**Lifting-assist exosuit for hire fleets**

**Who and why**
- Rental firms hire out unpowered exosuits, worn over work clothes, to warehouses and removal crews.
- The suit takes load off the back when the wearer bends and lifts. Hirers change weekly, and units get thrown into vans.

**Help**
- None when standing upright at the normal setting.
- 17 N m a side at a 30° bend, peaking at 24 N m a side near 60°.
- Stronger settings for heavy wearers; the structure is rated for 36 N m a side.
- At the normal setting, no more than 60 N on each shoulder.
- The wearer can turn the help off and on without tools.

**Fit and movement**
- One size for statures of 165 to 180 cm, hips about 1,000 mm round.
- Worn with safety boots up to 90 mm wide at the arch.
- Bends 90° forward and 5° back.
- No wider than 500 mm at hip height, for racking aisles.
- Mass up to 3.5 kg.

**Use and safety**
- -10 to +40 °C, with rain, dust and sweat; wiped down between hirers.
- If an energy-storing part breaks, its pieces stay on the suit.
- The depot changes energy-storing parts and any bearings with hand tools, without unpicking a seam.

**Business**
- 300 suits a year.
- Price to the rental firm under €1,200, so about €500 for parts and labour.
- We are a small maker of worn equipment, with our own sewing and assembly. Subcontractors within reach offer forging, printing, sheet metal, extrusion, moulding, machining, composites, casting, tube work, coating and die cutting; catalogue hardware is easy to get.

---

**What the help asks of the body and the structure**

The help must rise from nothing upright to 24 N m a side. Something has to push the shoulders back, and something below the hips has to take the reaction. The 60 N shoulder limit sets the arm: 24 N m / 60 N = 0.4 m at least. The load case for strength is 36 N m a side.

**Where the energy sits**

| Option | Sized at the brief's limits | Verdict |
|---|---|---|
| Elastic straps down the back, about 80 mm behind the hip joint | 24 N m / 0.08 m = 300 N on each shoulder | Five times the limit |
| Steel torsion spring at each hip, pushing on the thigh | 36 N m at 1,000 MPa needs 7.2 mm wire. Storing 31 J over 100° takes 52 cm³, about 8 turns of 50 mm: 59 mm long, 0.4 kg a side | 372 mm belt + 2 × 59 = 490 mm, before any housing |
| Rigid back frame on hip pivots, with rear levers pulling elastic cords anchored under the boots | Shoulder straps 505 mm from the pivot: 24 / 0.505 = 48 N | Chosen |

The cord hangs behind the thigh, so only flat parts are needed at the hip. The boot sole takes the pull.

**Lever and cord**

The cord's pin lies 148 mm from the pivot, and the hook at its lower end 464 mm. The distance between them follows from the angle at the hip, and so do stretch and arm:

- Upright: about 4 mm slack.
- 30° bend: 73 mm of stretch, 120 N × 145 mm = 17 N m.
- 60° bend: about 200 N × 120 mm = 24 N m.
- 100° stop: 260 N, but the arm has shrunk to 56 mm, so the help fades instead of throwing the wearer upright.

The lever's end turns down by 30 mm, so the cord clears the lever in the deepest bend. A strap at the shin takes up 100 mm for the strongest setting. The cord then reaches 345 N at the stop, which sizes everything from lever to sole. Upright it is still stretched by 100 − 4 = 96 mm and pulls over 120 N, so its ring would fly up at the wearer if unclipped. This safety need is missed: the hook must be of a kind that can't open under load, so that the shin strap has to be let out first. Still to be worked out is a catch for 25 mm webbing that the cord's pull keeps shut, yet that opens by hand once the cord is slack. The model has a plain snap hook without such a catch.

**A cord with no end to slip**

Each cord is a bought endless latex band, 19 × 4.5 mm, laid double over two 8 mm pins. One loop gives 150 N at 100% strain, so the doubled band gives 300 N. Strain is 29% at the 30° bend and 121% at the stop with the strongest setting. Clamped tubing would put 345 N through a grip on soft rubber; a loop has no such grip.

A gathered woven sleeve is bound into a groove at each end piece and holds a broken band in. With the feet together, the cord lengthens by at most another 235 mm from the 30° bend. A sleeve that came taut at 240 mm would still be too short: a foot set forward in the deepest bend can bring pin, pivot and hook into line, which takes 250 mm at the strongest setting. That would jerk the leg and strain the binding. Pin and hook lie 187 and 492 mm from the wearer's own hip joint, taken as 115 mm inward of the pin, so no stance can draw them further apart than 679 mm. That is 214 mm more than the 465 mm of the 30° bend, or 314 mm with the shin strap taken right up. The sleeve is therefore cut 710 mm long and comes taut at 320 mm. At 314 mm the latex would be strained by 152% and pull about 410 N, 19% above the 345 N that sizes the parts; they are still to be checked for it.

At the lever, a fork hangs on a 6 mm spherical bearing, since the cord splays 6° outward and follows the wearer's stance.

**A flat hip pivot**

The crank is 12 mm plate on a 16 mm journal with a flanged plastic bush. Bearing pressure is at most (410 + 72) N / (16 × 12 mm) = 2.5 MPa. Tilting adds edge pressure, estimated at 16 MPa and still to be tested. Bush and tip bearing run dry, so no grease stiffens at -10 °C. A 6 mm pin in an arc groove stops the frame at 10° back and 100° forward.

**Carrying 36 N m up the back**

A one-piece moulded frame would need a mould for a part about 450 mm each way. At 300 a year the cost aim rules that out. The frame is therefore split into a yoke, two horns and two bent tubes with sockets.

- **Crank to lower socket.** An 8 × 22 mm tongue lies in a close cross slot, whose walls carry the moment. In-plane bending is 36,000 / (8 × 22² / 6) = 56 MPa. With the sideways offset of the frame I estimate 140 MPa at a screw hole, against 275 MPa yield.
- **Strut.** Flat oval tube, 28.6 × 11.1 × 2.2 mm, bends round the ribs on a 145 mm radius. Even bent wholly across its weak axis (397 mm³) it sees 91 MPa. I estimate 130 MPa at the lower socket's mouth, with twist.
- **Upper socket.** Its neck turns from the tube's direction into an 11 mm tang, clamped between horn and yoke. That twisted shape suits a casting.
- **Horn.** 72 N at the strap slots, 191 mm from the root, gives 13.8 N m. What stress this puts on the nylon and on the casting's neck is still to be worked out. Steel limiters carry the screws' preload, so the nylon doesn't creep loose.

**Materials and processes**

| Pieces | Material | Process, and what it asks |
|---|---|---|
| Yoke, horns | PA6-GF30 | Injection moulding; 3.5 mm walls, 2.4 mm ribs, draft |
| Upper sockets | Aluminium A356-T6 | Investment casting, drilled, painted |
| Struts | 6061-T6 tube | Bent, drilled, anodised |
| Strut cores | 6061-T6 flat bar | Sawn, tapped, bonded in |
| Lower sockets | 6061-T6 | Milled from bar, anodised |
| Hip cranks | 6061-T6 | Laser-cut plate, milled on both sides |
| Backing plates | 5052-H32 | Laser-cut, bent |
| Pivot hubs; retainers | 7075-T6; 6061-T6 | Turned, hard-anodised |
| Pivot caps | Acetal | Turned |
| Limiters, tip spacers | Stainless 303 | Turned |
| Strand pins | 6061-T6 | Turned, tumbled smooth |
| Cord end pieces | PA12 | Powder-sintered: slots and grooves without a mould |
| Shells, linings, straps | Nylon canvas, polyester webbing | Cut flat, edges heat-sealed, sewn |
| Pads; belt stiffeners | Closed-cell EVA; PP | Steel-rule die |

The cost aim limits injection moulds to yoke and horns, where ribbed hollow shapes would otherwise be milled mostly into chips. The cord ends, 600 of each a year, are sintered.

**Belt, harness and boot**

Each pivot stands on a 3 mm plate riveted to a stiffener inside the belt. Webbing round the back joins the two plates, and its adjuster can set the pivots up to 40 mm further back. One strap a side runs from the shoulder pad through the horn, down to the lower socket and round the ribs, with an adjuster at each end. These adjusters let one frame size fit. On the leg, a shin panel carries the pull to a stirrup with 102 mm clear width.

**Bought parts and routing**

Bands, sleeving, buckles, ladder locks, bearings, rings and hooks are catalogue items. The snap hook is rated at 150 kg, about 3.6 times the worst pull. There are no cables or hoses.

**Assembly and service**

1. Rivet plates to stiffeners and sew the belt round them.
2. Screw hubs, cranks and retainers on from outside.
3. Slide the back frame, built on the bench, onto the crank tongues from the front, and screw it.
4. Thread the harness and close the yoke cover.
5. Build the cords on the bench; hang each by one M6 screw and its hook.

A worn cord comes off by the same screw and hook. For a bush, the cap, one screw and the retainer come off. Then the cranks' four frame screws let the back frame slide off forward, and the crank comes off outward. No seam is opened.

**Check against the brief**

| Target | Verdict |
|---|---|
| None upright; 17 and 24 N m a side | Met by calculation; band force to be tested |
| Rated for 36 N m a side | Crank tongue and strut: estimated stresses below yield. Not shown for the other parts, above all horn and upper socket, nor for fatigue anywhere: to be calculated, then tested |
| 60 N a shoulder | Met: 48 N square to that arm, 50 N square to the back |
| Off and on without tools | Met at the normal setting: kneel on one leg at a time, which slackens its cord, and unclip the hook. Missed with the shin strap taken up, since the hook can then be opened under load; letting the strap out by hand under load is to be tested |
| 90° forward, 5° back | Met: 100° and 10° |
| 500 mm at the hips | Met: 442 mm over the lower sockets, about 450 mm over the cords' upper ends; lower down the width follows the feet |
| 3.5 kg | 2.85 kg estimated; to be weighed |
| Boots of 90 mm | Met: 102 mm in the stirrup, 94 mm between the instep straps |
| Statures and hips | To be tested on wearers |
| -10 to +40 °C, wet, wiped down | To be tested, latex above all, and throws into a van with the nylon cold. Tip bearing and stop pin are bare steel, and hooks, D-rings and some screws and nuts only blackened, which sweat rusts: they must all become stainless |
| Broken parts contained | Sleeve provided, slack in every stance; to be tested |
| Depot service | Met: hand tools, a vice for the pressed bearings, no seam |
| €1,200 price | Not costed: parts and labour must be added up against the €500 before release; served by the split frame, only three injection moulds, sintered ends and catalogue bands |

Weak spots that stay open:

- Unbuckling the belt at the strongest setting lets the frame push the hips apart with about 52 N. The yoke's estimated limit is 80 N. A label beside the belt's buckle, where the wearer can read it, has to be added: it must say to let the shin straps out before opening the buckle.
- New latex loses about a tenth of its force, which the shin strap takes up.
- With that strap taken right up, the cords also pull upright.
- A 16° stride stretches a cord by 37 mm, so long walks are better unclipped. The loose cords then dangle: a loop to stow them has to be added.

design.py (build123d, millimetres) builds the pieces and their assembly, and ends with product, the parts list, where each made piece names the folder of its shop programs. Its other words: bodies: what moves as one, the first standing still; joins: how the copies of a body hold; joints: a tree, each at 0 in the pose drawn; holds_by: the pair that keeps a setting, or hand, or load; stops: copies that meet at the end of a range; springs: their two ends; order: each copy with the way it comes from, and how far; show: about six seconds of the product at work; stands: false if it is held, hung or bolted down; along: threaded on before the wire is fixed; slings: cloth or cord fast to two bodies; yearly: how many are made in a year; spec: the ratings, loads, sizes and flows of such a product. Part 1 of 3:

FILE: design.py
"""Passive lifting-assist exosuit: a back frame on two hip pivots, whose levers stretch latex cords anchored under the boots.

The wearer stoops and faces -x. Handed pieces are drawn for his right side (+y) and mirrored.
Of two like copies, -1 is the left and -2 the right.

Each cord is an endless latex band, laid double over two pins, 227 mm apart at rest; it is just slack when he stands upright.
The stoop of 30 degrees stretches it by 73 mm: it pulls about 120 N on an arm of 145 mm, 17 N m a side. The peak is 24 N m at 60 degrees.
At the hip's forward stop it pulls 260 N, or 345 N with the load strap taken right up, and the sleeve is then still not taut.
"""

import functools
import math
from collections import namedtuple

from build123d import *


# ---- Axes
HIP_Z = 961
HIP_RANGE = (-40, 70)  # -10 to 100 from upright; the stoop is at 30
LEVER = 155
LEVER_DIP = 1.5
CORD_LEAN = 21.3  # ahead of plumb
CORD_SPLAY = 6  # outward, to the feet
NOSE = 30  # the lever's end turns down so far to the cord's pin, and the cord clears the lever in the deepest bend
SWING_RANGE = (-90, 65)  # the hip's forward stop needs 59
SPLAY_RANGE, TWIST_RANGE = (-17, 6), (-12, 8)  # outward; the fork rocks 12 each way from square on its spherical bearing
STRETCH_RANGE = (-100, 320)  # from slack latex to a taut sleeve: the hip takes 135 and the load strap 100, and no stance takes more than 314 in all
HOOK_RANGE = (-30, 30)

# ---- Cloth and webbing
CLOTH = 1
WEBBING = 1.5
NARROW, MEDIUM, WIDE = 25, 30, 38  # widths of webbing
FOLD = 2.3  # tightest fold of webbing, at mid thickness
PLY = WEBBING + 0.1  # from one ply of a doubled strap to the next
BINDING, BINDING_LAP = 0.8, 6

# ---- Screws
M4, M5, M6 = 4, 5, 6
CLEAR = {M4: 4.5, M5: 5.5, M6: 6.2}
TAP_DRILL = {M4: 3.3, M5: 4.2, M6: 5}
SINK = {M4: 9, M5: 11.2, M6: 13.5}  # ISO 10642 heads
HEAD_ROOM = {M5: 10, M6: 11}  # ISO 7380 heads
NUT_ROOM = 10.4  # across the flats of an ISO 7040 M6 nut

# ---- Belt: x runs rearward in its own plane, z up the pelvis
BELT_TILT = 37
BELT_HALF, BELT_BACK, BELT_CORNER = 186, 130, 85
BELT_WING = -76
BELT_FRONT, BELT_BELLY = -122, 116
BELT_EDGES = [(0, -6, 30), (20, -21, 40), (51, -36, 46), (92, -53, 47), (130, -52, 53), (220, -52, 55)]  # from a wing's end: lower edge, upper edge
BELT_FACING, STIFFENER, BELT_FOAM = 3, 2, 8  # layers under the shell
STIFFENER_EDGES = [(16, 8), (20, 11), (51, 26), (92, 37), (130, 42)]  # from a wing's end: half its height
STIFFENER_GAP = 140  # between the two wings' stiffeners the belt gathers, as its webbing sets the pivots up to 40 further back
WING_SEAM, WING_SEAM_AT, WING_SEAM_SLANT = 14, (-20, -22), 68
BELT_STRAP_Z = 16
BELT_STRAP_START = -34
PIPING, PIPING_Z = 3, 6
FLAP_HALF = 100
FLAP = [(0.8, -46, 0), (25, -44, 6), (26, 22, 60), (0.8, 55, 0)]  # height over the belt, z, radius
BELT_LOCK_Y, BELT_LOCK_TAIL = -20, 100
LUMBAR_PAD = (140, 80, 10)  # on the wearer's side
FLAP_STRIP = (30, 46)  # along the flap, from its lower seam

# ---- Hip pivot
PLATE = 3.04
PLATE_OUTLINE = [(-34, -24), (0, -38), (22, -38), (22, 42), (-34, 34)]
PLATE_RIVETS = [(-25, -17), (-25, 17), (10, 28), (10, -28)]
RIVET_HOLE, RIVET_ROOM = 4.2, 10
RIVET_D, RIVET_HEAD, RIVET_TAIL, RIVET_WASHER = 4, 8, (6.4, 2.2), (4.3, 9, 0.8)
TAB_ANGLE, TAB_RADIUS, TAB_LENGTH, TAB_WIDTH = 25, 4, 21, 52
TAB_BAR, TAB_SLOT, TAB_SLOT_CORNER = 7, 4.5, 2
HUB_D, HUB_H = 43, 10
HUB_PILOT, HUB_PILOT_H, HUB_PILOT_PLAY = 12, 3, 0.1
HUB_SHOULDER_D, HUB_SHOULDER = 21, 1.6
HUB_SCREW_R, HUB_SCREW_ANGLES = 16, (70, 180, 290)  # uneven, so that the hub fits one way only
CLINCH_HOLE, CLINCH_SHANK, CLINCH_D, CLINCH_H = 5.4, 0.9, 7.9, 2  # self-clinching nut M4
CLINCH_ROOM = 9
STOP_PIN, STOP_PIN_LENGTH, STOP_R = 6, 16, 16
STOP_PRESS = 0.02
STOP_GROOVE, STOP_DEPTH = 6.6, 4
BUSH_BORE, BUSH_D, BUSH_LENGTH, BUSH_FLANGE_D, BUSH_FLANGE = 16, 18, 12, 24, 1  # flanged plain bush in an H7 seat
BUSH_LEAD_IN = 0.8
THRUST_BORE, THRUST_D, THRUST, THRUST_SEAT = 16.2, 24, 1, 24.4
JOURNAL_D = 15.95
JOURNAL_TAP, JOURNAL_DRILL = 14, 16  # depths of its M6 hole
END_FLOAT = 0.2  # of the crank between the hub's shoulder and the retainer
RETAINER_D, RETAINER_H = 23.8, 4.5
CAP_D, CAP_H, CAP_EDGE = 30, 5.2, 2.5
CAP_BORE, CAP_GAP = 24, 0.8  # a nail or a blade goes into the gap under its rim
CAP_RING, CAP_GROOVE = 1.5, (21.4, 2)  # O-ring 21 x 1.5, squeezed by 13% and fitted with silicone grease
LEAD_IN = 0.5

# ---- Hip crank: x and z from the pivot, y outward from its inner face
CRANK = 12
BOSS_R, TIP_R, NOSE_R, NOSE_BLEND = 22, 13, 11, 7
LEVER_FACES = (3, 11)
CRANK_TOP = [(-14, 47), (6, 47), (35, 18)]
CRANK_UNDER = [(28, -11), (-43, 17)]
CRANK_BLEND = 10
TONGUE = 8  # where the arm lies in the socket's cross slot
TONGUE_BLEND = 3  # from the tongue up into the arm
BALL_D, BALL_W, BALL_RING_D, BALL_RING_W = 10, 6, 14, 4  # spherical plain bearing GE 6 C, ISO 12240-1
BALL_PRESS, BALL_SHOULDER = 0.02, 12
FLUTE = (48, 134, 15, 5)  # lightening pocket inside the lever: from, to, width, depth

# ---- Lower socket and strut: z runs up the tube from the socket's mouth
STRUT_FOOT = (-42, 1067)
STRUT_LEAN, STRUT_TURN_IN, STRUT_SKEW = 29, 41, 13
STRUT_R, STRUT_BEND = 145, 65
STRUT_CLEAR = (5, 8)  # straight, outside the lower and the upper socket
TUBE_W, TUBE_T, TUBE_WALL, TUBE_CORNER = 28.575, 11.112, 2.2, 5.5  # flat oval tube 1 1/8 x 7/16 inch
STRUT_COVER = 3
SOCKET_W, SOCKET_T, SOCKET_LENGTH, SOCKET_DOME = 36, 18, 63, 6
SOCKET_CHEEK = (7, 3)  # centre of the round that fills its outer side over the rear screw
SOCKET_COLLAR, SOCKET_STEP = 8, 0.5
SOCKET_DEPTH, SOCKET_PLAY = 31, 0.15
SEAT_ROOM = 0.5  # under each end of the tube, which its screw locates
CORE_W, CORE_T, CORE_CORNER, CORE_LENGTH = 23.812, 6.35, 3.1, 24  # round-edged flat bar 15/16 x 1/4 inch, bonded in each end of the tube, tapped M4
LAP_Y, LAP_Z, LAP_WIDTH, LAP_PLAY = -1, -34, 22, 0.06  # the slot's walls carry the assist's moment, and the screws only keep the tongue in
LAP_REACH, LAP_CORNER = (-17, 21), 6  # of the tongue across the socket
LAP_SCREWS, LAP_HEAD = [(8.5, -45), (-7.5, -45)], 3.5
LAP_TAP, LAP_DRILL = 9, 10.5  # depths of their blind holes
EYE_Y, EYE_T, EYE_FRONT, EYE_Z = 5, 4, -26, (-54, -8)
EYE_SLOT_X, EYE_SLOT = -19.3, (38, 4.4)
EYE_WRAP = 30  # the strap crosses the eye's bar at this angle

# ---- Yoke and horns: x across the back, y up it, z off it
BACK_AT, BACK_SLOPE = (-75, 1275), 38
YOKE_TOP, YOKE_UNDER = 12, -20
BRIDGE_HALF, BRIDGE_W, BRIDGE_T, YOKE_EDGE = 52, 54, 14, 6
KNEE_FROM, KNEE_TO, KNEE_TIP, KNEE_Y = 60, 76, 146, (-29, 35)
KNEE_SLANT = 23
KNEE_END = [(0, YOKE_TOP, 0), (105, YOKE_TOP, 36), (122, -9, 8), (122, -30, 0)]  # across the slanted end
YOKE_PLAY = 0.4
WALL, RIB, RIB_FILLET, DRAFT, BORE_DRAFT = 3.5, 2.4, 1.5, 1, 0.6  # of the mouldings
SHUT_OFF = 3  # draft where the mould's halves shut on each other
YOKE_POCKETS = [  # between the ribs of its underside
    [(1, 1), (27, 1), (27, 23.5), (1, 23.5)], [(1, -23.5), (27, -23.5), (27, -1), (1, -1)],
    [(29, 1), (62, 1), (62, 32.5), (53, 23.5), (29, 23.5)], [(29, -23.5), (53, -23.5), (62, -26), (62, -1), (29, -1)],
    [(65.5, -25.5), (72, -25.5), (84, -19), (84, -16.5), (65.5, -16.5)], [(65.5, -14.5), (101, -14.5), (107.5, -11.5), (107.5, -4.5), (65.5, -4.5)],
    [(65.5, -2.5), (107.5, -2.5), (107.5, 6), (65.5, 6)], [(110, -10.5), (129, -2.5), (125.5, 6), (110, 6)],
    [(65.5, 8), (107.5, 8), (107.5, 20), (65.5, 20)], [(65.5, 22), (107.5, 22), (107.5, 32), (65.5, 32)], [(110, 8), (125, 8), (115, 32), (110, 32)],
]
HORN_X = 86
HORN_FOOT_W, HORN_FOOT_T, HORN_FOOT_FROM = 42, 14, -23
HORN_FOOT_MITRE = -57.5  # its outer corner is cut off along the knee, ahead of the socket's neck
HORN_SCREWS = [-13, 20]
YOKE_LIMITER, HORN_LIMITER = (11, 4.5), (8, 4.5)  # shanks of the steel collars that carry the screws' preload through the nylon: across, long
LIMITER_FLANGE_D, LIMITER_FLANGE, LIMITER_CHAMFER = 14, 1.5, 0.3
LIMITER_ROOM, LIMITER_PLAY = 14.6, 0.2
HORN_BLEND = 2  # from the foot into the shoulder at the root
HORN_BAY_W = 37  # the first bay at the root, where its walls take over from the foot's
HORN_POCKETS = [(40, 90), (92, 143), (145, 196.5), (209.5, 246.5), (259.5, 279), (281, 297)]  # from and to y
HORN = [  # y, x from HORN_X, z, width, thickness, cant
    (36.5, 0, -8.5, 48, 23, 4), (84, 1.5, -10.5, 40, 16.5, 7), (132, 1.5, -18.5, 36.5, 13.5, 5), (180, 0.5, -30.5, 37, 12.5, 2),
    (228, 0, -44, 38, 12, 0), (254, 0, -51.5, 38, 12, 0), (280, -2, -59.5, 33.5, 10.5, 0), (302, -7, -67.5, 17, 6, 0),
]
HORN_SLOTS_AT, HORN_DROOP, HORN_SLOT_PITCH, HORN_SLOT = 4, 16, 52, 5.5
HORN_WRAP = 42
HORN_FLAP, HORN_FLAP_AT = (45, NARROW), 9  # shuts the wrap
BLADE_PAD = (50, 44, 10)
COVER_EDGES = [(0, 17, 61), (70, 15, 60), (90, 11, 59), (116, 5, 63)]  # from its end under the blade pad: upper and lower edge
LABEL = (140, 38)
COVER_TAB, COVER_TAB_AT = (20, 13), (85, -25)  # by which the cover is peeled back

# ---- Upper socket: x runs up the tube from its mouth, z outward
UPPER_DEPTH, UPPER_PLAY, CAST_FILLET = 40, 0.2, 0.8
UPPER_BODY = [(0, 36.5), (41, 38.5)]  # depth from the mouth, width
UPPER_T, UPPER_CORNER = 19, 9
TANG = [(-58, 64, 104), (-38, 64, 102), (-22, 71, 101), (-8, 78, 97)]  # clamped between the horn's foot and the yoke: along the knee, inner and outer edge
TANG_T, TANG_CORNER, TANG_PLAY = 11, 4, 0.6

# ---- Harness
SHOULDER = [(-285, 1322, 0), (-321, 1352, 24), (-400, 1272, 70), (-400, 1150, 140), (-352, 1040, 60), (-272, 1040, 0)]  # x, z, radius
SHOULDER_EDGES = [(0, 62, 110), (40, 56, 116), (130, 56, 116), (230, 84, 142), (320, 126, 174)]  # along it: inner and outer y
SHOULDER_FOAM = 8
RIB_Y, RIB_YAW = 160, 19
UPPER_LOCK_AT, LOWER_LOCK_AT = 34, 16
LOCK_LIFT, LOCK_TILT = 2.8, 8
RIB_TAIL, HANGER_TAIL = 140, 26
DIAGONAL_RUN = [(-230, 104, 1286, 30), (-206, 113, 1229, 30), (-105, 199, 1102, 30)]  # x, y, z, radius of the folds where the strap twists
RIB_RUN = [(-133, 197, 1043, 6), (-173, 190, 1049, 6)]
HORN_LEAD, DIAGONAL_LEAD, RIB_LEAD, LOCK_LEAD = 31, 31, 26, 41  # straight runs out of slots and locks
CHEST_X, CHEST_TILT = -278, 32
CHEST_SAG = [(-126, 0, 5), (-80, -146, 70), (70, -146, 40), (126, 0, 5)]  # y, depth, radius
CHEST_TACK = (-13, 32)

# ---- Cords: z runs up the cord from the lever's pin, x outward
CORD_END_D = 30
FORK_GAP, FORK_FLOOR, SLOT_FILLET = 14, 13, 1.5
FORK_SEAT = 10.7  # the spacers stand proud of it, so that the screw never draws the fork together
SPACER_D, SPACER_HOLE, SPACER_CHAMFER, SPACER_SEAT = 8.5, 8.8, 0.25, 11  # the screw clamps the bearing's ball between two spacers with 4 N m
STRAND_ROUND, STRAND_W, STRAND_T, STRAND_TURNS = 1016, 19, 4.5, 2  # endless latex band 20 x 3/4 inch, laid double
STRAND_SPAN = 300  # between its pins
STRAND_PIN_D, STRAND_PIN_LENGTH, STRAND_PIN_HOLE, STRAND_SCREW_AT = 8, 23.8, 8.3, 13.8  # the least ISO 10642 M5 head doesn't pass the hole
STRAND_ROOM, STRAND_FLOOR, STRAND_PIN_AT = 19.6, 26, 11  # slot for the band; its floor and its pin from the mouth
FITTING_LENGTH, FITTING_GROOVE = 57, 20
ANCHOR_BODY, ANCHOR_GROOVE, ANCHOR_BAR_AT, ANCHOR_BAR, ANCHOR_W = 68, 57, 82.5, 12, 34
ANCHOR_FILLET = 1  # at both ends of its bar
ANCHOR_WINDOW = (29, 53)  # lightens it
WHIPPING_W, WHIPPING_DEPTH = 6, 1.5  # unbroken groove into which the sleeve is bound
SLEEVE_FROM, SLEEVE_WALL, SLEEVE_GATHER, SLEEVE_PITCH = 15, 0.5, 1.5, 11  # its 320 mm of spare length lie in deeper folds
BAND_AT, BAND_W = 256, 22
RING_AT, RING_WIRE, RING_W, RING_H, RING_CORNER = 453, 5, 33, 18, 5
HOOK_WIRE, HOOK_LENGTH = 6, 52
HOOK_R, HOOK_LOOP, HOOK_THROAT, HOOK_GATE = 7, 34, (11, 22), 0.5

# ---- Leg anchors: x rearward along the boot, y outward, z up from the sole
TOE_OUT = 20
SHIN_SIDE = 58
CUFF = [(-74, -32, 0), (-64, -72, 40), (74, -72, 62), (78, SHIN_SIDE, 55), (-19, SHIN_SIDE, 14), (-80, -8, 20), (-74.2, -31.2, 0)]
CUFF_EDGES = [(0, 410, 454), (110, 404, 454), (190, 396, 458), (250, 392, 466), (322, 380, 461), (338, 382, 459), (385, 408, 455)]
CUFF_FOAM = 4
CUFF_STRAP_Z = 432
CUFF_PATCH = [(140, 420, 423), (152, 412, 425), (190, 401, 412)]
SHIN_STAY = (42, 135, 410)  # width, bottom, top
STIRRUP_X, STIRRUP_W, STIRRUP_TOP, STIRRUP_INNER, STIRRUP_LOCK_Z = -12, 102, 165, 114, 46
HOOK_BEHIND, LOAD_STRAP_LEAN = 120, 27
LOAD_STRAP, LOAD_STRAP_TAIL = 175, 110  # it lets out 60 and takes up 100
PANEL_LEAN, PANEL_FOOT = 12, 125
PANEL = [(30, -46, 0), (56, -32, 14), (56, 0, 8), (-42, 0, 0)]  # across its leaning axis, from the stirrup
PANEL_EDGES = [(0, 270, 328), (20, 170, 324), (40, 70, 320), (56, 36, 320), (96, 4, 322), (124, 0, 322), (131, 40, 322), (137, 200, 322), (146, 290, 322), (152, 308, 322)]
PANEL_HEM = 6
FOOT_HEM = [(56, 41), (131, 49)]  # the seam that gathers the panel into the stirrup
RED_TAB, RED_TAB_AT = (9, 20), (-15, 306)
HEEL_Z, HEEL_RISE, HEEL_REACH = 93, 12, 100
INSTEP_RISE, INSTEP_REACH, INSTEP_TAIL = 36, 76, 28
INSTEP_CHORD = (-6, 18)  # its buckle lies on the inner side, from so far across the boot to so far ahead of the stirrup
INSTEP_PATCH = (42, 53)

Buckle = namedtuple("Buckle", "strap w h length socket slot bar wall mouth")
WIDE_BUCKLE = Buckle(WIDE, 43.5, 8.5, 63, 41, 4, 4, 1.5, 7.5)  # side-release buckle 38 mm
MEDIUM_BUCKLE = Buckle(MEDIUM, 36, 8, 55, 35, 3.8, 3.6, 1.4, 6.5)  # side-release buckle 30 mm
NARROW_BUCKLE = Buckle(NARROW, 31, 8, 49, 31, 3.5, 3.2, 1.4, 6)  # side-release buckle 25 mm
LOCK_SIDE, LOCK_T, LOCK_BAR, LOCK_BARS = 3.5, 4.8, 3.5, (0, 14, 22)  # ladder locks 25 and 38 mm

UP = (Align.CENTER, Align.CENTER, Align.MIN)
DOWN = (Align.CENTER, Align.CENTER, Align.MAX)


def sin(angle):
    return math.sin(math.radians(angle))


def cos(angle):
    return math.cos(math.radians(angle))


def tan(angle):
    return math.tan(math.radians(angle))


def within(plane, origin=(0, 0, 0), x=(1, 0, 0), z=(0, 0, 1)):
    """A frame that is given in the coordinates of another."""
    x, z = (plane.from_local_coords(Vector(v)) - plane.origin for v in (x, z))
    return Plane(plane.from_local_coords(Vector(origin)), x, z)


def sides(plane):
    """The left and the right place of a frame that is given for the right side."""
    left = Plane(*(Vector(v.X, -v.Y, v.Z) for v in (plane.origin, plane.x_dir, plane.z_dir)))
    return [Location(left), Location(plane)]


def both(*planes):
    """The places of all left copies, then those of all right ones."""
    return [sides(plane)[side] for side in (0, 1) for plane in planes]


def opposite(part, about=Plane.XZ):
    with BuildPart() as other:
        add(mirror(part, about, mode=Mode.PRIVATE))
    return other.part


def annulus(bore, outside, height):
    with BuildPart(mode=Mode.PRIVATE) as ring:
        Cylinder(outside / 2, height, align=UP)
        Hole(bore / 2)
    return ring.part


# ---- Frames, worked out from the sizes
PLATE_Y = BELT_HALF - CLOTH
JOURNAL_FROM = HUB_H + HUB_SHOULDER
JOURNAL_TO = JOURNAL_FROM + BUSH_FLANGE + CRANK + END_FLOAT
CRANK_Y = PLATE_Y + JOURNAL_FROM + END_FLOAT / 2 + BUSH_FLANGE
CAP_DEPTH = RETAINER_H + END_FLOAT / 2 - CAP_GAP
BALL_Y = sum(LEVER_FACES) / 2
LAP_STEP = SOCKET_W / 2 - 1 + TONGUE_BLEND
TIP = (LEVER * cos(LEVER_DIP), -LEVER * sin(LEVER_DIP))
PIN = (TIP[0] - NOSE * sin(CORD_LEAN), TIP[1] - NOSE * cos(CORD_LEAN))
BELT_FRAME = Plane((0, 0, HIP_Z), (cos(BELT_TILT), 0, sin(BELT_TILT)), (-sin(BELT_TILT), 0, cos(BELT_TILT)))
HUB_FRAME = within(BELT_FRAME, (0, PLATE_Y, 0), z=(0, 1, 0))
CRANK_FRAME = Plane((0, CRANK_Y, HIP_Z), (1, 0, 0), (0, 0, 1))
SOCKET_FRAME = Plane((STRUT_FOOT[0], CRANK_Y + TONGUE - LAP_Y, STRUT_FOOT[1]), (cos(STRUT_LEAN), 0, -sin(STRUT_LEAN)), (sin(STRUT_LEAN), 0, cos(STRUT_LEAN)))
TUBE_ANGLE = STRUT_TURN_IN + STRUT_SKEW - 90  # of the tube's wide axis in the socket
STRUT_TOWARD = Vector(-cos(STRUT_TURN_IN), -sin(STRUT_TURN_IN), 0)
STRUT_AXIS = Axis(STRUT_TOWARD * STRUT_R + Vector(0, 0, STRUT_CLEAR[0]), Vector(0, 0, 1).cross(STRUT_TOWARD))
STRUT_LOW = Plane((0, 0, 0), (cos(TUBE_ANGLE), sin(TUBE_ANGLE), 0), (0, 0, 1))
STRUT_HIGH = Plane(STRUT_AXIS.position + (STRUT_TOWARD * -cos(STRUT_BEND) + Vector(0, 0, sin(STRUT_BEND))) * STRUT_R,
                   *(v.rotate(Axis((0, 0, 0), STRUT_AXIS.direction), STRUT_BEND) for v in (STRUT_LOW.x_dir, STRUT_LOW.z_dir))).offset(STRUT_CLEAR[1])
STRUT_BOLTS = [within(STRUT_LOW, (0, 0, CORE_LENGTH / 2 - SOCKET_DEPTH), z=(0, -1, 0)), within(STRUT_HIGH, (0, 0, UPPER_DEPTH - CORE_LENGTH / 2), z=(0, -1, 0))]  # z toward the wearer
UPPER_FRAME = Plane(Location(SOCKET_FRAME) * Location(within(STRUT_HIGH, x=(0, 0, 1), z=(0, 1, 0))))
BACK_FRAME = Plane((BACK_AT[0], 0, BACK_AT[1]), (0, 1, 0), (sin(BACK_SLOPE), 0, cos(BACK_SLOPE)))
KNEE_FRAME = Plane((0, 0, 0), (cos(KNEE_SLANT), sin(KNEE_SLANT), 0), (sin(KNEE_SLANT), -cos(KNEE_SLANT), 0))
SLOT_FRAME = Plane((HORN_X, HORN[HORN_SLOTS_AT][0], HORN[HORN_SLOTS_AT][2]), (0, -cos(HORN_DROOP), sin(HORN_DROOP)), (0, sin(HORN_DROOP), cos(HORN_DROOP)))
HORN_HALF = HORN[HORN_SLOTS_AT][4] * cos(HORN_DROOP) / 2
HORN_WRAP_TOP = HORN_HALF + WEBBING + 0.2
PIN_FRAME = within(CRANK_FRAME, (PIN[0], BALL_Y, PIN[1]), (0, 1, 0), (sin(CORD_LEAN), 0, cos(CORD_LEAN)))
CORD_FRAME = within(PIN_FRAME, x=(cos(CORD_SPLAY), 0, sin(CORD_SPLAY)), z=(-sin(CORD_SPLAY), 0, cos(CORD_SPLAY)))
ANCHOR_AT = FITTING_LENGTH + STRAND_SPAN - 2 * STRAND_PIN_AT
SPACER_LENGTH = SPACER_SEAT - BALL_W / 2
STRAND_PIN_SINK = SINK[M5] - 2 * STRAND_SCREW_AT + STRAND_PIN_LENGTH
HOOK_POINT = CORD_FRAME.from_local_coords((0, 0, -RING_AT - RING_H + (RING_WIRE + HOOK_WIRE) / 2 + 0.05))
LOAD_STRAP_Y = SHIN_SIDE + 1.5 * WEBBING
HOOK_ON_LEG = Vector(HOOK_BEHIND, LOAD_STRAP_Y - (LOCK_T + WEBBING) / 2 - PLY, HOOK_POINT.Z)
LEG_FRAME = within(Plane(HOOK_POINT, (cos(TOE_OUT), -sin(TOE_OUT), 0), (0, 0, 1)), -HOOK_ON_LEG)
HOOK_FRAME = within(LEG_FRAME, HOOK_ON_LEG, (0, 1, 0), (sin(LOAD_STRAP_LEAN), 0, cos(LOAD_STRAP_LEAN)))


# ---- Cloth as it is worn: flats joined by rolls, so that every piece unrolls into a cutting pattern
Cut = namedtuple("Cut", "a b normal")  # a straight line across the cloth at mid thickness
Run = namedtuple("Run", "cuts radius")  # a flat (radius 0) or a roll
Cloth = namedtuple("Cloth", "runs t")
Node = namedtuple("Node", "at radius normal")  # a fold of a strap; normal: that of the stretch after it, where it lies on something


def skin(rails):
    """Ruled faces between neighbours in a ring of edges."""
    return [Face.make_surface_from_curves(a, b) for a, b in zip(rails, rails[1:] + rails[:1])]


def draped(cloth):
    """The solid of a piece of cloth."""
    def corners(cut):
        half = cut.normal * (cloth.t / 2)
        return [cut.a + half, cut.b + half, cut.b - half, cut.a - half]

    faces = [Face(Wire.make_polygon(corners(cut))) for cut in (cloth.runs[0].cuts[0], cloth.runs[-1].cuts[-1])]
    for run in cloth.runs:
        lines = [list(line) for line in zip(*map(corners, run.cuts))]
        rails = [Edge.make_spline(line, parameters=list(range(len(line)))) if len(line) > 2 else Edge.make_line(*line) for line in lines]
        ring = skin(rails)
        if not run.radius:
            for k in (0, 2):
                ends = [Edge.make_line(lines[k][end], lines[k + 1][end]) for end in (0, -1)]
                ring[k] = Face(Wire([ends[0], rails[k], ends[1], rails[k + 1]]))
        faces += ring
    return Solid(Shell(faces))


def sewn(cloth):
    with BuildPart() as piece:
        add(draped(cloth))
    return piece.part


def patch(length, width, t, corner):
    """A flat piece of cloth or foam."""
    with BuildPart() as piece:
        with BuildSketch():
            RectangleRounded(length, width, corner)
        extrude(amount=t)
    return piece.part


def track(corners):
    """A rounded polyline (x, y, radius) as stretches: (from, to, start point, heading, curvature)."""
    points = [Vector(x, y) for x, y, _ in corners]
    stretches, run, here = [], 0, points[0]
    for k in range(1, len(points)):
        way, radius = (points[k] - points[k - 1]).normalized(), corners[k][2]
        onward = points[k + 1] - points[k] if radius else way
        turn = math.atan2(way.cross(onward).Z, way.dot(onward))
        setback = radius * math.tan(abs(turn) / 2)
        straight = (points[k] - here).dot(way) - setback
        for length, start, curvature in ((straight, here, 0), (radius * abs(turn), here + way * straight, math.copysign(1 / (radius or 1), turn))):
            if length > 1e-6:
                stretches.append((run, run + length, start, way, curvature))
                run += length
        here = points[k] + onward.normalized() * setback
    return stretches


def girth(corners):
    return track(corners)[-1][1]


def along(stretch, u):
    """Point and right-hand normal at the length u of a track."""
    start, _, point, way, curvature = stretch
    right, turn = Vector(way.Y, -way.X), (u - start) * curvature
    if not curvature:
        return point + way * (u - start), right
    normal = right * math.cos(turn) + way * math.sin(turn)
    return point + (normal - right) / curvature, normal


def lifted(corners, lift):
    """The corners of a track that runs lift further to the right."""
    points = [Vector(x, y) for x, y, _ in corners]
    rights = [(b - a).normalized().cross(Vector(0, 0, 1)) for a, b in zip(points, points[1:])]
    moved = []
    for point, before, after, (_, _, radius) in zip(points, rights[:1] + rights, rights + rights[-1:], corners):
        point += (before + after) * (lift / (1 + before.dot(after)))
        moved.append((point.X, point.Y, radius and radius + lift * math.copysign(1, before.cross(after).Z)))
    return moved


def edges_at(rows, u):
    """Both edges at u, on smooth curves through the rows (u, one edge, the other) that never overshoot."""
    u = min(max(u, rows[0][0]), rows[-1][0])
    k = max(i for i in range(len(rows) - 1) if rows[i][0] <= u)
    step = rows[k + 1][0] - rows[k][0]
    f, found = (u - rows[k][0]) / step, []
    for column in (1, 2):
        rates = [(b[column] - a[column]) / (b[0] - a[0]) for a, b in zip(rows, rows[1:])]
        slopes = [rates[0], *(2 * p * q / (p + q) if p * q > 0 else 0 for p, q in zip(rates, rates[1:])), rates[-1]]
        found.append((1 - f) ** 2 * ((1 + 2 * f) * rows[k][column] + f * step * slopes[k]) + f * f * ((3 - 2 * f) * rows[k + 1][column] + (f - 1) * step * slopes[k + 1]))
    return found


def to_end(rows, corners):
    """The rows, carried on to the end of the track."""
    return [*rows, (girth(corners), *rows[-1][1:])]


def panel(corners, rows, lift, t, rounding=0, plane=Plane.XY):
    """Shaped cloth that stands on a track, from lift to lift + t to the right of it, with its four corners rounded."""
    first, last, middle = rows[0][0], rows[-1][0], lift + t / 2
    runs = []
    for stretch in track(corners):
        low, high = max(stretch[0], first), min(stretch[1], last)
        marks = [low, *(u for u in (first + rounding, last - rounding) if low + 0.5 < u < high - 0.5), high] if high > low + 1e-6 else []
        for start, end in zip(marks, marks[1:]):
            count, cuts = max(8, round((end - start) / 5)), []
            for k in range(count + 1):
                f = k / count
                if rounding and (start == first or end == last):
                    f = 1 - cos(90 * f) if start == first else sin(90 * f)
                u = start + (end - start) * f
                inside = min(max(min(u - first, last - u), 0), rounding)
                trim = rounding - math.sqrt(inside * (2 * rounding - inside))
                (point, normal), (bottom, top) = along(stretch, u), edges_at(rows, u)
                a, b = (plane.from_local_coords(point + normal * middle + Vector(0, 0, z)) for z in (bottom + trim, top - trim))
                cuts.append(Cut(a, b, plane.from_local_coords(normal) - plane.origin))
            runs.append(Run(cuts, stretch[4] and abs(1 / stretch[4] + middle)))
    return Cloth(runs, t)


def bound(cloth):
    """Tape folded over the edge of a padded panel, all round."""
    cuts = [cut for run in cloth.runs for cut in run.cuts[:-1]] + cloth.runs[-1].cuts[-1:]
    rim = [(c.a, c.normal) for c in cuts] + [(cuts[-1].a + (cuts[-1].b - cuts[-1].a) * (k / 5), cuts[-1].normal) for k in range(1, 5)]
    rim += [(c.b, c.normal) for c in cuts[::-1]] + [(cuts[0].b + (cuts[0].a - cuts[0].b) * (k / 5), cuts[0].normal) for k in range(1, 5)]
    inner, outer = cloth.t / 2, cloth.t / 2 + BINDING
    half = [(0, inner), (-BINDING_LAP, inner), (-BINDING_LAP, outer), (BINDING / 2, outer), (1.5 * BINDING, inner - 1)]
    outward = [((rim[(k + 1) % len(rim)][0] - p).normalized() + (p - rim[k - 1][0]).normalized()).cross(n).normalized() for k, (p, n) in enumerate(rim)]
    steps = [0]
    for (p, _), (q, _) in zip(rim, rim[1:] + rim[:1]):
        steps.append(steps[-1] + (q - p).length)
    rails = [Edge.make_spline([p + o * out + n * up for (p, n), o in zip(rim, outward)], periodic=True, parameters=steps)
             for out, up in half + [(out, -up) for out, up in half[::-1]]]
    with BuildPart() as tape:
        add(Solid(Shell(skin(rails))))
    return tape.part


def lying(plane, points):
    """Folds (x, z, radius) of a strap whose width lies along the frame's y."""
    at = [plane.from_local_coords((x, 0, z)) for x, z, _ in points]
    normals = [(b - a).cross(plane.y_dir).normalized() for a, b in zip(at, at[1:])] + [None]
    return [Node(p, point[2], n) for p, point, n in zip(at, points, normals)]


def hanging(points):
    """Folds (x, y, z, radius) of a strap in the air, which twists as they make it."""
    return [Node(Vector(x, y, z), radius, None) for x, y, z, radius in points]


def strap(nodes, width, t=WEBBING):
    """Webbing that runs through the nodes."""
    ways = [(b.at - a.at).normalized() for a, b in zip(nodes, nodes[1:])]
    normal, runs = nodes[0].normal, []

    def square_end(point, way):
        half = normal.cross(way) * (width / 2)
        return Cut(point - half, point + half, normal)

    last = square_end(nodes[0].at, ways[0])
    for node, before, after in zip(nodes[1:], ways, ways[1:]):
        bisector = (after - before).normalized()
        turned = bisector * (2 * normal.dot(bisector)) - normal
        if node.normal is not None:
            turned = node.normal * math.copysign(1, node.normal.dot(turned))
        axis, angle = normal.cross(turned).normalized(), normal.get_angle(turned)
        sense = math.copysign(1, axis.cross(normal).dot(before))
        inward, onward = axis.cross(normal) * sense, axis.cross(turned) * sense
        setback = node.radius * tan(angle / 2)
        spans = [[(edge - (way * reach).dot(across)) / axis.dot(across) for edge in (-width / 2, width / 2)]
                 for way, reach, across in ((inward, -setback, normal.cross(before)), (onward, setback, turned.cross(after)))]
        centre, cuts = node.at - inward * setback - normal * (sense * node.radius), []
        for k in range(7):
            up = normal * cos(angle * k / 6) + axis.cross(normal) * sin(angle * k / 6)
            cuts.append(Cut(*(centre + up * (sense * node.radius) + axis * (p + (q - p) * k / 6) for p, q in zip(*spans)), up))
        if (cuts[0].a - last.a).length > 1e-4:
            runs.append(Run([last, cuts[0]], 0))
        runs.append(Run(cuts, node.radius))
        last, normal = cuts[-1], turned
    return Cloth([*runs, Run([last, square_end(nodes[-1].at, ways[-1])], 0)], t)


def looped(bar, lap):
    """A strap's end that comes from -x under a bar at the origin, goes round it and is tacked on itself."""
    r = (bar + WEBBING) / 2
    return [(r, -r, r), (r, r, r), (-3.5, r, FOLD), (-3.5 - 2 * r, PLY - r, FOLD), (-3.5 - 2 * r - lap, PLY - r, 0)]


def reeved(inner, outer, under, over):
    """A strap that comes from +x, goes up through an adjuster's inner slot and down its outer one, where it jams."""
    low, high = under - WEBBING / 2, over + WEBBING / 2
    return [(inner, low - PLY, FOLD), (inner, high, FOLD), (outer, high, FOLD), (outer, low, FOLD)]


def through_lock():
    step = (LOCK_BARS[2] - LOCK_BARS[1]) / 2
    return reeved(LOCK_BARS[1] - step, LOCK_BARS[1] + step, -LOCK_T / 2, LOCK_T / 2)


def round_lock(lap):
    """The fixed strap of a ladder lock, which lies in line with the adjustable one."""
    loop = looped(2 * LOCK_LIFT, lap)
    drop = through_lock()[0][1] - loop[0][1]
    return [(x, z + drop * (z < 0), radius) for x, z, radius in loop]


def through_plug(b, tail):
    """The adjustable strap in a buckle's plug, and its tail."""
    outer = b.length - b.socket - b.bar - b.slot / 2
    points = reeved(outer - b.bar - b.slot, outer, PLY, b.h - 0.6)
    return [*points, (outer + 9, points[-1][1], 6), (outer + 9 + tail * cos(12), points[-1][1] + tail * sin(12), 0)]


def round_socket(b):
    """The fixed strap round the bar of a buckle's socket."""
    slot, low, high = b.bar + b.slot / 2 - b.socket, -WEBBING / 2, b.h - 0.6
    return [(slot, low, FOLD), (slot, high, FOLD), (-b.socket - 1.5, high, FOLD), (-b.socket - 5, low + PLY, FOLD)]


# ---- Back frame
def tube_section(grow=0.0):
    with BuildSketch(mode=Mode.PRIVATE) as section:
        RectangleRounded(TUBE_W + 2 * grow, TUBE_T + 2 * grow, TUBE_CORNER + grow)
    return section.sketch


SEAT_Z = YOKE_UNDER + HORN_FOOT_T
YOKE_LIMITER_Z, HORN_LIMITER_Z = SEAT_Z + TANG_T + YOKE_LIMITER[1], SEAT_Z - HORN_LIMITER[1]  # where their flanges bear
BRIDGE_Z = YOKE_TOP - CLOTH - BRIDGE_T / 2


def pockets(solid, outlines):
    """What is cored out of a moulding from below: drafted pockets that end one wall under its top."""
    with BuildPart(mode=Mode.PRIVATE) as cores:
        for outline, under in outlines:
            with BuildPart() as core:
                with BuildSketch(Plane.XY.offset(under)) as cell:
                    Polygon(*outline, align=None)
                    fillet(cell.vertices(), RIB_FILLET)
                extrude(amount=YOKE_TOP - YOKE_UNDER + WALL)
                draft(core.faces().sort_by(Axis.Z)[1:-1], Plane.XY.offset(under), DRAFT)
        add(Pos(0, 0, -WALL) * solid, mode=Mode.INTERSECT)
    return cores.part


def horn_seat():
    with BuildPart(mode=Mode.PRIVATE) as seat:
        with BuildSketch(Plane.XY.offset(SEAT_Z)), Locations((HORN_X, HORN_FOOT_FROM - 1)):
            RectangleRounded(HORN_FOOT_W + YOKE_PLAY, 70, 1, align=(Align.CENTER, Align.MIN))
        extrude(amount=-20, taper=-DRAFT)
    return seat.part


def tang_section(row):
    """The frame across the tang at one of its rows, on the yoke."""
    at, inner, outer = row
    return within(KNEE_FRAME, ((inner + outer) / 2, SEAT_Z + TANG_T / 2, -at), (-1, 0, 0), (0, 0, -1))


def tang_seat():
    """Its roof is rounded like the tang, since the knee bends there when the hips are drawn apart."""
    rows = [(TANG[0][0] - TANG_CORNER, *TANG[0][1:]), *TANG]
    with BuildPart(mode=Mode.PRIVATE) as seat:
        with BuildSketch(Plane((0, 0, SEAT_Z + TANG_T), KNEE_FRAME.x_dir)):
            Polygon(*[(outer, at) for at, _, outer in rows], *[(inner, at) for at, inner, _ in rows[::-1]], align=None)
            offset(amount=TANG_PLAY, kind=Kind.INTERSECTION)
        extrude(amount=YOKE_UNDER - YOKE_TOP, taper=-SHUT_OFF)
        fillet(seat.edges().group_by(Axis.Z)[-1], TANG_CORNER)
    return seat.part


def make_yoke():
    bridge, knee = (-BRIDGE_W / 2, BRIDGE_W / 2, BRIDGE_Z - BRIDGE_T / 2, BRIDGE_Z, BRIDGE_Z + BRIDGE_T / 2), (*KNEE_Y, YOKE_UNDER, 0, YOKE_TOP)
    tip = (KNEE_Y[0] + (KNEE_TIP - KNEE_TO) * tan(KNEE_SLANT), *knee[1:])
    with BuildPart() as yoke:
        for x, (low, high, *levels) in ((0, bridge), (BRIDGE_HALF, bridge), (KNEE_FROM, knee), (KNEE_TO, knee), (KNEE_TIP, tip)):
            with BuildSketch(Plane.YZ.offset(x)) as section:
                side = [(abs(z - levels[1]) * tan(2 * DRAFT), z) for z in levels]
                Polygon(*[(high - back, z) for back, z in side], *[(low + back, z) for back, z in side[::-1]], align=None)
                fillet(section.vertices().group_by(Axis.Y)[0] + section.vertices().group_by(Axis.Y)[-1], YOKE_EDGE)
        loft(ruled=True)
        with BuildSketch(KNEE_FRAME) as beyond:  # the knee falls away round the shoulder blade
            Polygon(*[c[:2] for c in KNEE_END], (200, KNEE_END[-1][1]), (200, 40), (0, 40), align=None)
            for x, z, radius in KNEE_END[1:-1]:
                fillet(beyond.vertices().sort_by_distance((x, z))[0], radius)
        extrude(amount=150, both=True, mode=Mode.SUBTRACT)
        add(pockets(yoke.part, [(outline, YOKE_UNDER - 1) for outline in YOKE_POCKETS]), mode=Mode.SUBTRACT)
        add([horn_seat(), tang_seat()], mode=Mode.SUBTRACT)
        with Locations(*[(HORN_X, y, SEAT_Z + TANG_T) for y in HORN_SCREWS]):
            boss, height = LIMITER_ROOM / 2 + RIB, YOKE_TOP - WALL - SEAT_Z - TANG_T
            Cone(boss, boss + height * tan(DRAFT), height, align=UP)
        with Locations(*[(HORN_X, y, YOKE_LIMITER_Z) for y in HORN_SCREWS]):
            Cone(LIMITER_ROOM / 2, LIMITER_ROOM / 2 + YOKE_TOP * tan(DRAFT), YOKE_TOP, align=UP, mode=Mode.SUBTRACT)
            Hole((YOKE_LIMITER[0] + LIMITER_PLAY) / 2, HORN_FOOT_T)
        mirror(about=Plane.YZ)
    return yoke.part


def upper_seat():
    with BuildPart(mode=Mode.PRIVATE) as seat:
        extrude(Plane.YZ * tube_section(UPPER_PLAY), UPPER_DEPTH + SEAT_ROOM)
        fillet(seat.edges().group_by(Axis.X)[-1], CAST_FILLET)
        extrude(Plane.YZ * tube_section(UPPER_PLAY + LEAD_IN), LEAD_IN, taper=45)
    return seat.part


UPPER_BOLT = Plane((UPPER_DEPTH - CORE_LENGTH / 2, 0, -SOCKET_T / 2), z_dir=(0, 0, -1))
YOKE_IN_SOCKET = Plane(Location(UPPER_FRAME).inverse() * Location(BACK_FRAME))
TANG_HOLES = [within(YOKE_IN_SOCKET, (HORN_X, y, SEAT_Z + TANG_T)) for y in HORN_SCREWS]


def upper_casting():
    """The body flows through a neck into the tang with no step, since all the horn's bending passes there. The wax leaves its die along z."""
    tang = [(Plane(Location(YOKE_IN_SOCKET) * Location(tang_section(row))), row[2] - row[1]) for row in TANG]
    start, (end, root) = Plane.YZ.offset(UPPER_BODY[-1][0]), tang[0]
    neck = Edge.make_spline([start.origin, end.origin], [start.z_dir, end.z_dir])
    ends = [(start.x_dir, end.x_dir), (start.z_dir, end.z_dir), (UPPER_BODY[-1][1], root), (UPPER_T, TANG_T), (UPPER_CORNER, TANG_CORNER)]
    with BuildPart(mode=Mode.PRIVATE) as casting:
        for depth, wide in UPPER_BODY:
            with BuildSketch(Plane.YZ.offset(depth)):
                RectangleRounded(wide, UPPER_T, UPPER_CORNER)
        loft(ruled=True)
        for share in (0, 0.25, 0.5, 0.75, 1):
            across, ahead, *sizes = (a + (b - a) * sin(90 * share) ** 2 for a, b in ends)
            with BuildSketch(Plane(neck @ share, across - ahead * (across.dot(ahead) / ahead.dot(ahead)), ahead)):
                RectangleRounded(*sizes)
        loft()
        for section, wide in tang:
            with BuildSketch(section):
                RectangleRounded(wide, TANG_T, TANG_CORNER)
        loft(ruled=True)
        add(upper_seat(), mode=Mode.SUBTRACT)
    return casting.part


@functools.cache
def make_right_upper_socket():
    with BuildPart() as socket:
        add(upper_casting())
        with Locations(*TANG_HOLES):
            Hole(CLEAR[M5] / 2, TANG_T)
        with Locations(UPPER_BOLT.offset(1)):
            CounterSinkHole(CLEAR[M4] / 2, SINK[M4] / 2 + 1, SOCKET_T / 2, 90)
    return socket.part


def make_left_upper_socket():
    return opposite(make_right_upper_socket())


def horn_pockets():
    """Two rows beside a middle rib, and four round the nuts in the foot, whose two ribs run on through the root and the first bay."""
    flanks = [(y, HORN_X + x - width / 2 + WALL + 0.3, HORN_X + x + width / 2 - WALL - 0.3) for y, x, _, width, *_ in HORN]
    levels = [(y, z - thick / 2 - 2.5, 0) for y, _, z, _, thick, _ in HORN]
    boss, edge, ends = LIMITER_ROOM / 2 + RIB, HORN_FOOT_W / 2 - WALL, (HORN_FOOT_FROM + RIB, HORN[0][0] - 1)
    cells = []
    for start, end in HORN_POCKETS:
        (a, b), (c, e), ribs = edges_at(flanks, start), edges_at(flanks, end), [-RIB / 2, RIB / 2]
        if start == HORN_POCKETS[0][0]:
            a, b, ribs = HORN_X - HORN_BAY_W / 2, HORN_X + HORN_BAY_W / 2, [-boss, RIB - boss, *ribs, boss - RIB, boss]
        near, far = ([left, *((left + right) / 2 + x for x in ribs), right] for left, right in ((a, b), (c, e)))
        cells += [([(near[k], start), (near[k + 1], start), (far[k + 1], end), (far[k], end)], edges_at(levels, end)[0]) for k in range(0, len(near), 2)]
    between = [((RIB - boss, boss - RIB), ys) for ys in ((HORN_SCREWS[0] + boss, HORN_SCREWS[1] - boss), (HORN_SCREWS[1] + boss, ends[1]))]
    for xs, ys in (((-edge, -boss), ends), *between):
        cells.append(([(HORN_X + xs[i], ys[j]) for i, j in ((0, 0), (1, 0), (1, 1), (0, 1))], YOKE_UNDER - 1))
    mitred = [(x, (HORN_FOOT_MITRE + RIB) / cos(KNEE_SLANT) + x * tan(KNEE_SLANT)) for x in (HORN_X + boss, HORN_X + edge)]
    return [*cells, (mitred + [(x, ends[1]) for x, _ in mitred[::-1]], YOKE_UNDER - 1)]


def horn_slots():
    """Two slots for 25 mm webbing."""
    with BuildPart(mode=Mode.PRIVATE) as slots:
        with BuildSketch(Plane(SLOT_FRAME.origin).offset(3 * HORN_HALF)), GridLocations(0, HORN_SLOT_PITCH * cos(HORN_DROOP), 1, 2):
            RectangleRounded(NARROW + 0.5, HORN_SLOT, 1)
        extrude(amount=-6 * HORN_HALF, taper=-3 * DRAFT)
    return slots.part


def horn_blend(foot, shoulder):
    """The fillet round the upper half of the foot, which the harness puts in tension."""
    with BuildPart(mode=Mode.PRIVATE) as blend:
        add(foot)
        with Locations(shoulder):
            Box(2 * HORN_FOOT_W, 2 * HORN_FOOT_T, WALL, align=DOWN)
        fillet(blend.faces().filter_by(shoulder).sort_by(Axis.Y)[0].inner_wires()[0].edges(), HORN_BLEND)
        for plane in (shoulder, Plane(shoulder.origin)):
            split(bisect_by=plane)
    return blend.part


@functools.cache
def make_right_horn():
    root, middle = HORN[0][0] + 0.1, YOKE_UNDER + HORN_FOOT_T / 2
    with BuildPart() as horn:
        for stretch in (HORN[: HORN_SLOTS_AT + 1], HORN[HORN_SLOTS_AT:]):
            for y, x, z, width, thick, cant in stretch:
                with BuildSketch(Plane.XZ.offset(-y)), Locations((HORN_X + x, z)):
                    RectangleRounded(width, thick, 0.45 * thick, rotation=-cant)
            loft()
        with BuildSketch(Plane.YZ):  # draft on the shoulder at its root
            Polygon((0, middle), *[(root + abs(z) * tan(2 * DRAFT), middle + z) for z in (-20, 0, 20)], align=None)
        extrude(amount=2 * HORN_X, mode=Mode.SUBTRACT)
        with BuildPart() as foot:
            with BuildSketch(Plane.XY.offset(middle)), Locations((HORN_X, HORN_FOOT_FROM)):
                Rectangle(HORN_FOOT_W, root + 2 - HORN_FOOT_FROM, align=(Align.CENTER, Align.MIN))
            extrude(amount=HORN_FOOT_T / 2, both=True, taper=DRAFT)
            long_edges = foot.edges().filter_by(Axis.Y).group_by(Axis.Z)
            fillet(long_edges[0] + long_edges[-1], YOKE_EDGE)
        add(horn_blend(foot.part, Plane((HORN_X, root, middle), (1, 0, 0), (0, -cos(2 * DRAFT), sin(2 * DRAFT)))))
        with BuildSketch(within(KNEE_FRAME, x=(0, 0, -1), z=(1, 0, 0))):
            Polygon((2 * HORN_FOOT_MITRE, middle), *[(HORN_FOOT_MITRE + abs(z) * tan(DRAFT), middle + z) for z in (-20, 0, 20)], align=None)
        extrude(amount=2 * HORN_X, mode=Mode.SUBTRACT)
        add(pockets(horn.part, horn_pockets()), mode=Mode.SUBTRACT)
        with Locations(*[(HORN_X, y, HORN_LIMITER_Z) for y in HORN_SCREWS]):
            Cone(LIMITER_ROOM / 2 + HORN_FOOT_T * tan(BORE_DRAFT), LIMITER_ROOM / 2, HORN_FOOT_T, align=DOWN, mode=Mode.SUBTRACT)
            Hole((HORN_LIMITER[0] + LIMITER_PLAY) / 2, HORN_FOOT_T)
        add(horn_slots(), mode=Mode.SUBTRACT)
    return horn.part


def make_left_horn():
    return opposite(make_right_horn(), Plane.YZ)


def limiter(across, length):
    """Its shank stands on the tang, and its flange holds the moulding down."""
    with BuildPart(mode=Mode.PRIVATE) as collar:
        Cylinder(across / 2, length, align=DOWN)
        chamfer(collar.edges().sort_by(Axis.Z)[0], LIMITER_CHAMFER)
        Cylinder(LIMITER_FLANGE_D / 2, LIMITER_FLANGE, align=UP)
        Hole(CLEAR[M5] / 2)
    return collar.part


def make_horn_limiter():
    return limiter(*HORN_LIMITER)


def make_yoke_limiter():
    with BuildPart() as collar:
        add(limiter(*YOKE_LIMITER))
        with Locations((0, 0, LIMITER_FLANGE)):
            CounterSinkHole(CLEAR[M5] / 2, SINK[M5] / 2, counter_sink_angle=90)
    return collar.part


def bowed(section, below, above):
    """A section carried along the strut, from below the lower socket's mouth to above the upper one's."""
    with BuildPart(mode=Mode.PRIVATE) as bow:
        extrude(STRUT_LOW.offset(-below) * section, below + STRUT_CLEAR[0])
        revolve((STRUT_LOW.offset(STRUT_CLEAR[0]) * section).faces(), STRUT_AXIS, STRUT_BEND)
        extrude(STRUT_HIGH.offset(-STRUT_CLEAR[1]) * section, STRUT_CLEAR[1] + above)
    return bow.part


@functools.cache
def make_right_strut():
    with BuildPart() as strut:
        add(bowed(tube_section() - tube_section(-TUBE_WALL), SOCKET_DEPTH, UPPER_DEPTH))
        with Locations(*STRUT_BOLTS):
            Cylinder(CLEAR[M4] / 2, 2 * TUBE_T, mode=Mode.SUBTRACT)  # through both walls, so that the screw's tip stays free
    return strut.part


def make_left_strut():
    return opposite(make_right_strut())


def make_strut_core():
    with BuildPart() as core:
        with BuildSketch(Plane.XZ):
            RectangleRounded(CORE_W, CORE_T, CORE_CORNER)
        extrude(amount=CORE_LENGTH / 2, both=True)
        Hole(M4 / 2)
    return core.part


def make_right_strut_cover():
    return bowed(tube_section(STRUT_COVER) - tube_section(), -0.3, -0.3)


def make_left_strut_cover():
    return opposite(make_right_strut_cover())


def socket_section(eye, step=0.0):
    reach = (SOCKET_W - SOCKET_T) / 2
    with BuildSketch(mode=Mode.PRIVATE) as section:
        Polygon(*[(way * reach * cos(TUBE_ANGLE), way * reach * sin(TUBE_ANGLE)) for way in (-1, 1)], SOCKET_CHEEK, align=None)
        offset(amount=SOCKET_T / 2 - step)
        if eye:
            with Locations((EYE_FRONT / 2, EYE_Y)):
                SlotOverall(-EYE_FRONT, EYE_T)
            fillet([v for v in section.vertices() if abs(abs(v.Y - EYE_Y) - EYE_T / 2) < 1e-4 and EYE_FRONT + EYE_T < v.X < 0], 5)
    return section.sketch

@functools.cache
def make_right_socket():
    with BuildPart() as socket:
        extrude(Plane.XY.offset(-SOCKET_LENGTH) * socket_section(False), SOCKET_LENGTH - SOCKET_COLLAR)
        fillet(socket.edges().group_by(Axis.Z)[0], SOCKET_DOME)
        extrude(Plane.XY.offset(EYE_Z[0]) * socket_section(True), EYE_Z[1] - EYE_Z[0])
        extrude(socket_section(False, SOCKET_STEP), -SOCKET_COLLAR)
        extrude(STRUT_LOW * tube_section(SOCKET_PLAY), -SOCKET_DEPTH - SEAT_ROOM, mode=Mode.SUBTRACT)
        chamfer(socket.faces().sort_by(Axis.Z)[-1].inner_wires()[0].edges(), LEAD_IN)
        with Locations((0, LAP_Y, LAP_Z)):  # cross slot for the crank's tongue
            Box(2 * SOCKET_W, SOCKET_W, LAP_WIDTH, align=(Align.CENTER, Align.MAX, Align.MAX), mode=Mode.SUBTRACT)
        with BuildSketch(Plane.XZ), Locations((EYE_SLOT_X, sum(EYE_Z) / 2)):
            SlotOverall(*EYE_SLOT, rotation=90)
        extrude(amount=SOCKET_W, both=True, mode=Mode.SUBTRACT)
        with Locations(Plane.XZ.offset(-LAP_Y)), Locations(*LAP_SCREWS):
            CounterBoreHole(TAP_DRILL[M5] / 2, M5 / 2, LAP_TAP, LAP_DRILL)
        with Locations(STRUT_BOLTS[0].offset(SOCKET_T / 2)):
            CounterSinkHole(CLEAR[M4] / 2, SINK[M4] / 2, SOCKET_T / 2, 90)
    return socket.part


def make_left_socket():
    return opposite(make_right_socket())


# ---- Hip units
def on_crank(x, z):
    """A point of the socket, in the crank's side view."""
    point = SOCKET_FRAME.from_local_coords((x, 0, z)) - CRANK_FRAME.origin
    return point.X, point.Z


def crank_outline():
    (front, root), low, high = LAP_REACH, LAP_Z - LAP_WIDTH + LAP_PLAY / 2, LAP_Z - LAP_PLAY / 2
    tongue = [on_crank(x, z) for x, z in ((root, low), (front, low), (front, high), (root, high))]
    heel = Vector(CRANK_UNDER[1])
    tangent = math.degrees(math.atan2(heel.Y, heel.X) + math.acos(BOSS_R / heel.length))
    taper = math.degrees(math.asin((TIP_R - NOSE_R) / NOSE))
    ahead, behind = 180 - CORD_LEAN + taper, -CORD_LEAN - taper
    flanks = [(x + r * cos(angle), z + r * sin(angle)) for (x, z), r, angle in ((TIP, TIP_R, ahead), (PIN, NOSE_R, ahead), (PIN, NOSE_R, behind), (TIP, TIP_R, behind))]
    with BuildSketch(mode=Mode.PRIVATE) as outline:
        Polygon((BOSS_R * cos(tangent), BOSS_R * sin(tangent)), (0, CRANK_UNDER[0][1]), (TIP[0], TIP[1] - TIP_R), (TIP[0], TIP[1] + TIP_R), *CRANK_TOP[::-1], *tongue[::-1], CRANK_UNDER[1], align=None)
        Polygon(*flanks, align=None)
        for centre, radius in (((0, 0), BOSS_R), (TIP, TIP_R), (PIN, NOSE_R)):
            with Locations(centre):
                Circle(radius)
        for corner in (*CRANK_TOP, *CRANK_UNDER, tongue[0], tongue[3]):
            fillet(outline.vertices().sort_by_distance(corner)[0], CRANK_BLEND)
        for corner in tongue[1:3]:
            fillet(outline.vertices().sort_by_distance(corner)[0], LAP_CORNER)
        fillet(outline.vertices().sort_by_distance((PIN[0] - NOSE_BLEND, TIP[1] - TIP_R))[0], NOSE_BLEND)
    return outline.sketch


def crank_body():
    """The thick part of the crank, between the lever's root and the lap."""
    with BuildSketch(mode=Mode.PRIVATE) as body:
        Polygon(on_crank(LAP_STEP, -130), (BOSS_R - 4, -40), (CRANK_TOP[2][0] + 16, 75), on_crank(LAP_STEP, 0), align=None)
    return body.sketch


def stop_groove():
    """Start and sweep of the groove's centre line: the pin in the hub meets its ends at the ends of the range."""
    play = math.degrees((STOP_GROOVE - STOP_PIN) / 2 / STOP_R)
    return BELT_TILT - HIP_RANGE[1] + play, HIP_RANGE[1] - HIP_RANGE[0] - 2 * play


def crank_flute():
    start, end, width, _ = FLUTE
    with BuildSketch(mode=Mode.PRIVATE) as flute, Locations(((start + end) / 2, -0.5)):
        SlotOverall(end - start, width, rotation=-2 * LEVER_DIP)
    return flute.sketch


@functools.cache
def make_right_crank():
    def level(y):
        return Plane.XZ.offset(-y)

    outline, body = crank_outline(), crank_body()
    tongue, lever = (outline - body).faces().sort_by(Axis.X)
    with BuildPart() as crank:
        extrude(level(0) * (outline & body), CRANK, dir=(0, 1, 0))
        extrude(level(0) * tongue, TONGUE, dir=(0, 1, 0))
        x, z = on_crank(LAP_STEP, LAP_Z - LAP_WIDTH / 2)
        fillet(crank.edges().sort_by_distance((x, TONGUE, z))[0], TONGUE_BLEND)
        extrude(level(LEVER_FACES[0]) * lever, LEVER_FACES[1] - LEVER_FACES[0], dir=(0, 1, 0))
        extrude(level(LEVER_FACES[0]) * crank_flute(), FLUTE[3], dir=(0, 1, 0), mode=Mode.SUBTRACT)
        with BuildSketch(level(0)):
            with BuildLine(mode=Mode.PRIVATE):
                arc = CenterArc((0, 0), STOP_R, *stop_groove())
            SlotArc(arc, STOP_GROOVE)
        extrude(amount=STOP_DEPTH, dir=(0, 1, 0), mode=Mode.SUBTRACT)
        with Locations(Plane((0, CRANK, 0), z_dir=(0, 1, 0))):
            Hole(THRUST_SEAT / 2, THRUST)
        with Locations(level(0)):  # 18 H7 for the bush
            CounterSinkHole(BUSH_D / 2, BUSH_D / 2 + BUSH_LEAD_IN, CRANK, 90)
        with Locations(level(LEVER_FACES[0])), Locations(PIN):  # the bearing's ring is pressed against a shoulder, on the side to which the cord splays
            CounterSinkHole((BALL_RING_D - BALL_PRESS) / 2, BALL_RING_D / 2 + LEAD_IN, BALL_Y + BALL_RING_W / 2 - LEVER_FACES[0], 90)
            Hole(BALL_SHOULDER / 2)
        with Locations(level(0)), Locations(*[on_crank(x, z) for x, z in LAP_SCREWS]):
            CounterBoreHole(CLEAR[M5] / 2, HEAD_ROOM[M5] / 2, LAP_HEAD, TONGUE)
    return crank.part


def make_left_crank():
    return opposite(make_right_crank())


HUB_SCREWS = [(HUB_SCREW_R * cos(angle), HUB_SCREW_R * sin(angle)) for angle in HUB_SCREW_ANGLES]


def make_pivot_hub():
    with BuildPart() as hub:
        Cylinder(HUB_D / 2, HUB_H, align=UP)
        chamfer(hub.edges().sort_by(Axis.Z)[-1], LEAD_IN)
        Cylinder((HUB_PILOT - HUB_PILOT_PLAY) / 2, HUB_PILOT_H, align=DOWN)
        Cylinder(HUB_SHOULDER_D / 2, JOURNAL_FROM, align=UP)
        Cylinder(JOURNAL_D / 2, JOURNAL_TO, align=UP)
        rims = hub.edges().filter_by(GeomType.CIRCLE).sort_by(Axis.Z)
        chamfer([rims[0], rims[-1]], LEAD_IN)
        with Locations((0, 0, JOURNAL_TO)):
            CounterBoreHole(TAP_DRILL[M6] / 2, M6 / 2, JOURNAL_TAP, JOURNAL_DRILL)
        with Locations((0, 0, HUB_H)), Locations(*HUB_SCREWS):
            CounterSinkHole(CLEAR[M4] / 2, SINK[M4] / 2, HUB_H, 90)
        with Locations((STOP_R, 0)):
            Hole((STOP_PIN - STOP_PRESS) / 2)
    return hub.part


def make_pivot_retainer():
    with BuildPart() as retainer:
        Cylinder(RETAINER_D / 2, RETAINER_H, align=UP)
        chamfer(retainer.edges().sort_by(Axis.Z)[-1], LEAD_IN)
        add(Pos(0, 0, (RETAINER_H - CAP_GROOVE[1]) / 2) * annulus(CAP_GROOVE[0], CAP_BORE, CAP_GROOVE[1]), mode=Mode.SUBTRACT)
        with Locations((0, 0, RETAINER_H)):
            CounterSinkHole(CLEAR[M6] / 2, SINK[M6] / 2, RETAINER_H, 90)
    return retainer.part


def make_pivot_cap():
    with BuildPart() as cap:
        Cylinder(CAP_D / 2, CAP_H, align=UP)
        fillet(cap.edges().sort_by(Axis.Z)[-1], CAP_EDGE)
        Cylinder(CAP_BORE / 2, CAP_DEPTH, align=UP, mode=Mode.SUBTRACT)
        chamfer(cap.faces().sort_by(Axis.Z)[0].inner_wires()[0].edges(), LEAD_IN)
    return cap.part


TAB_ROOT = PLATE_OUTLINE[2][0] + 2
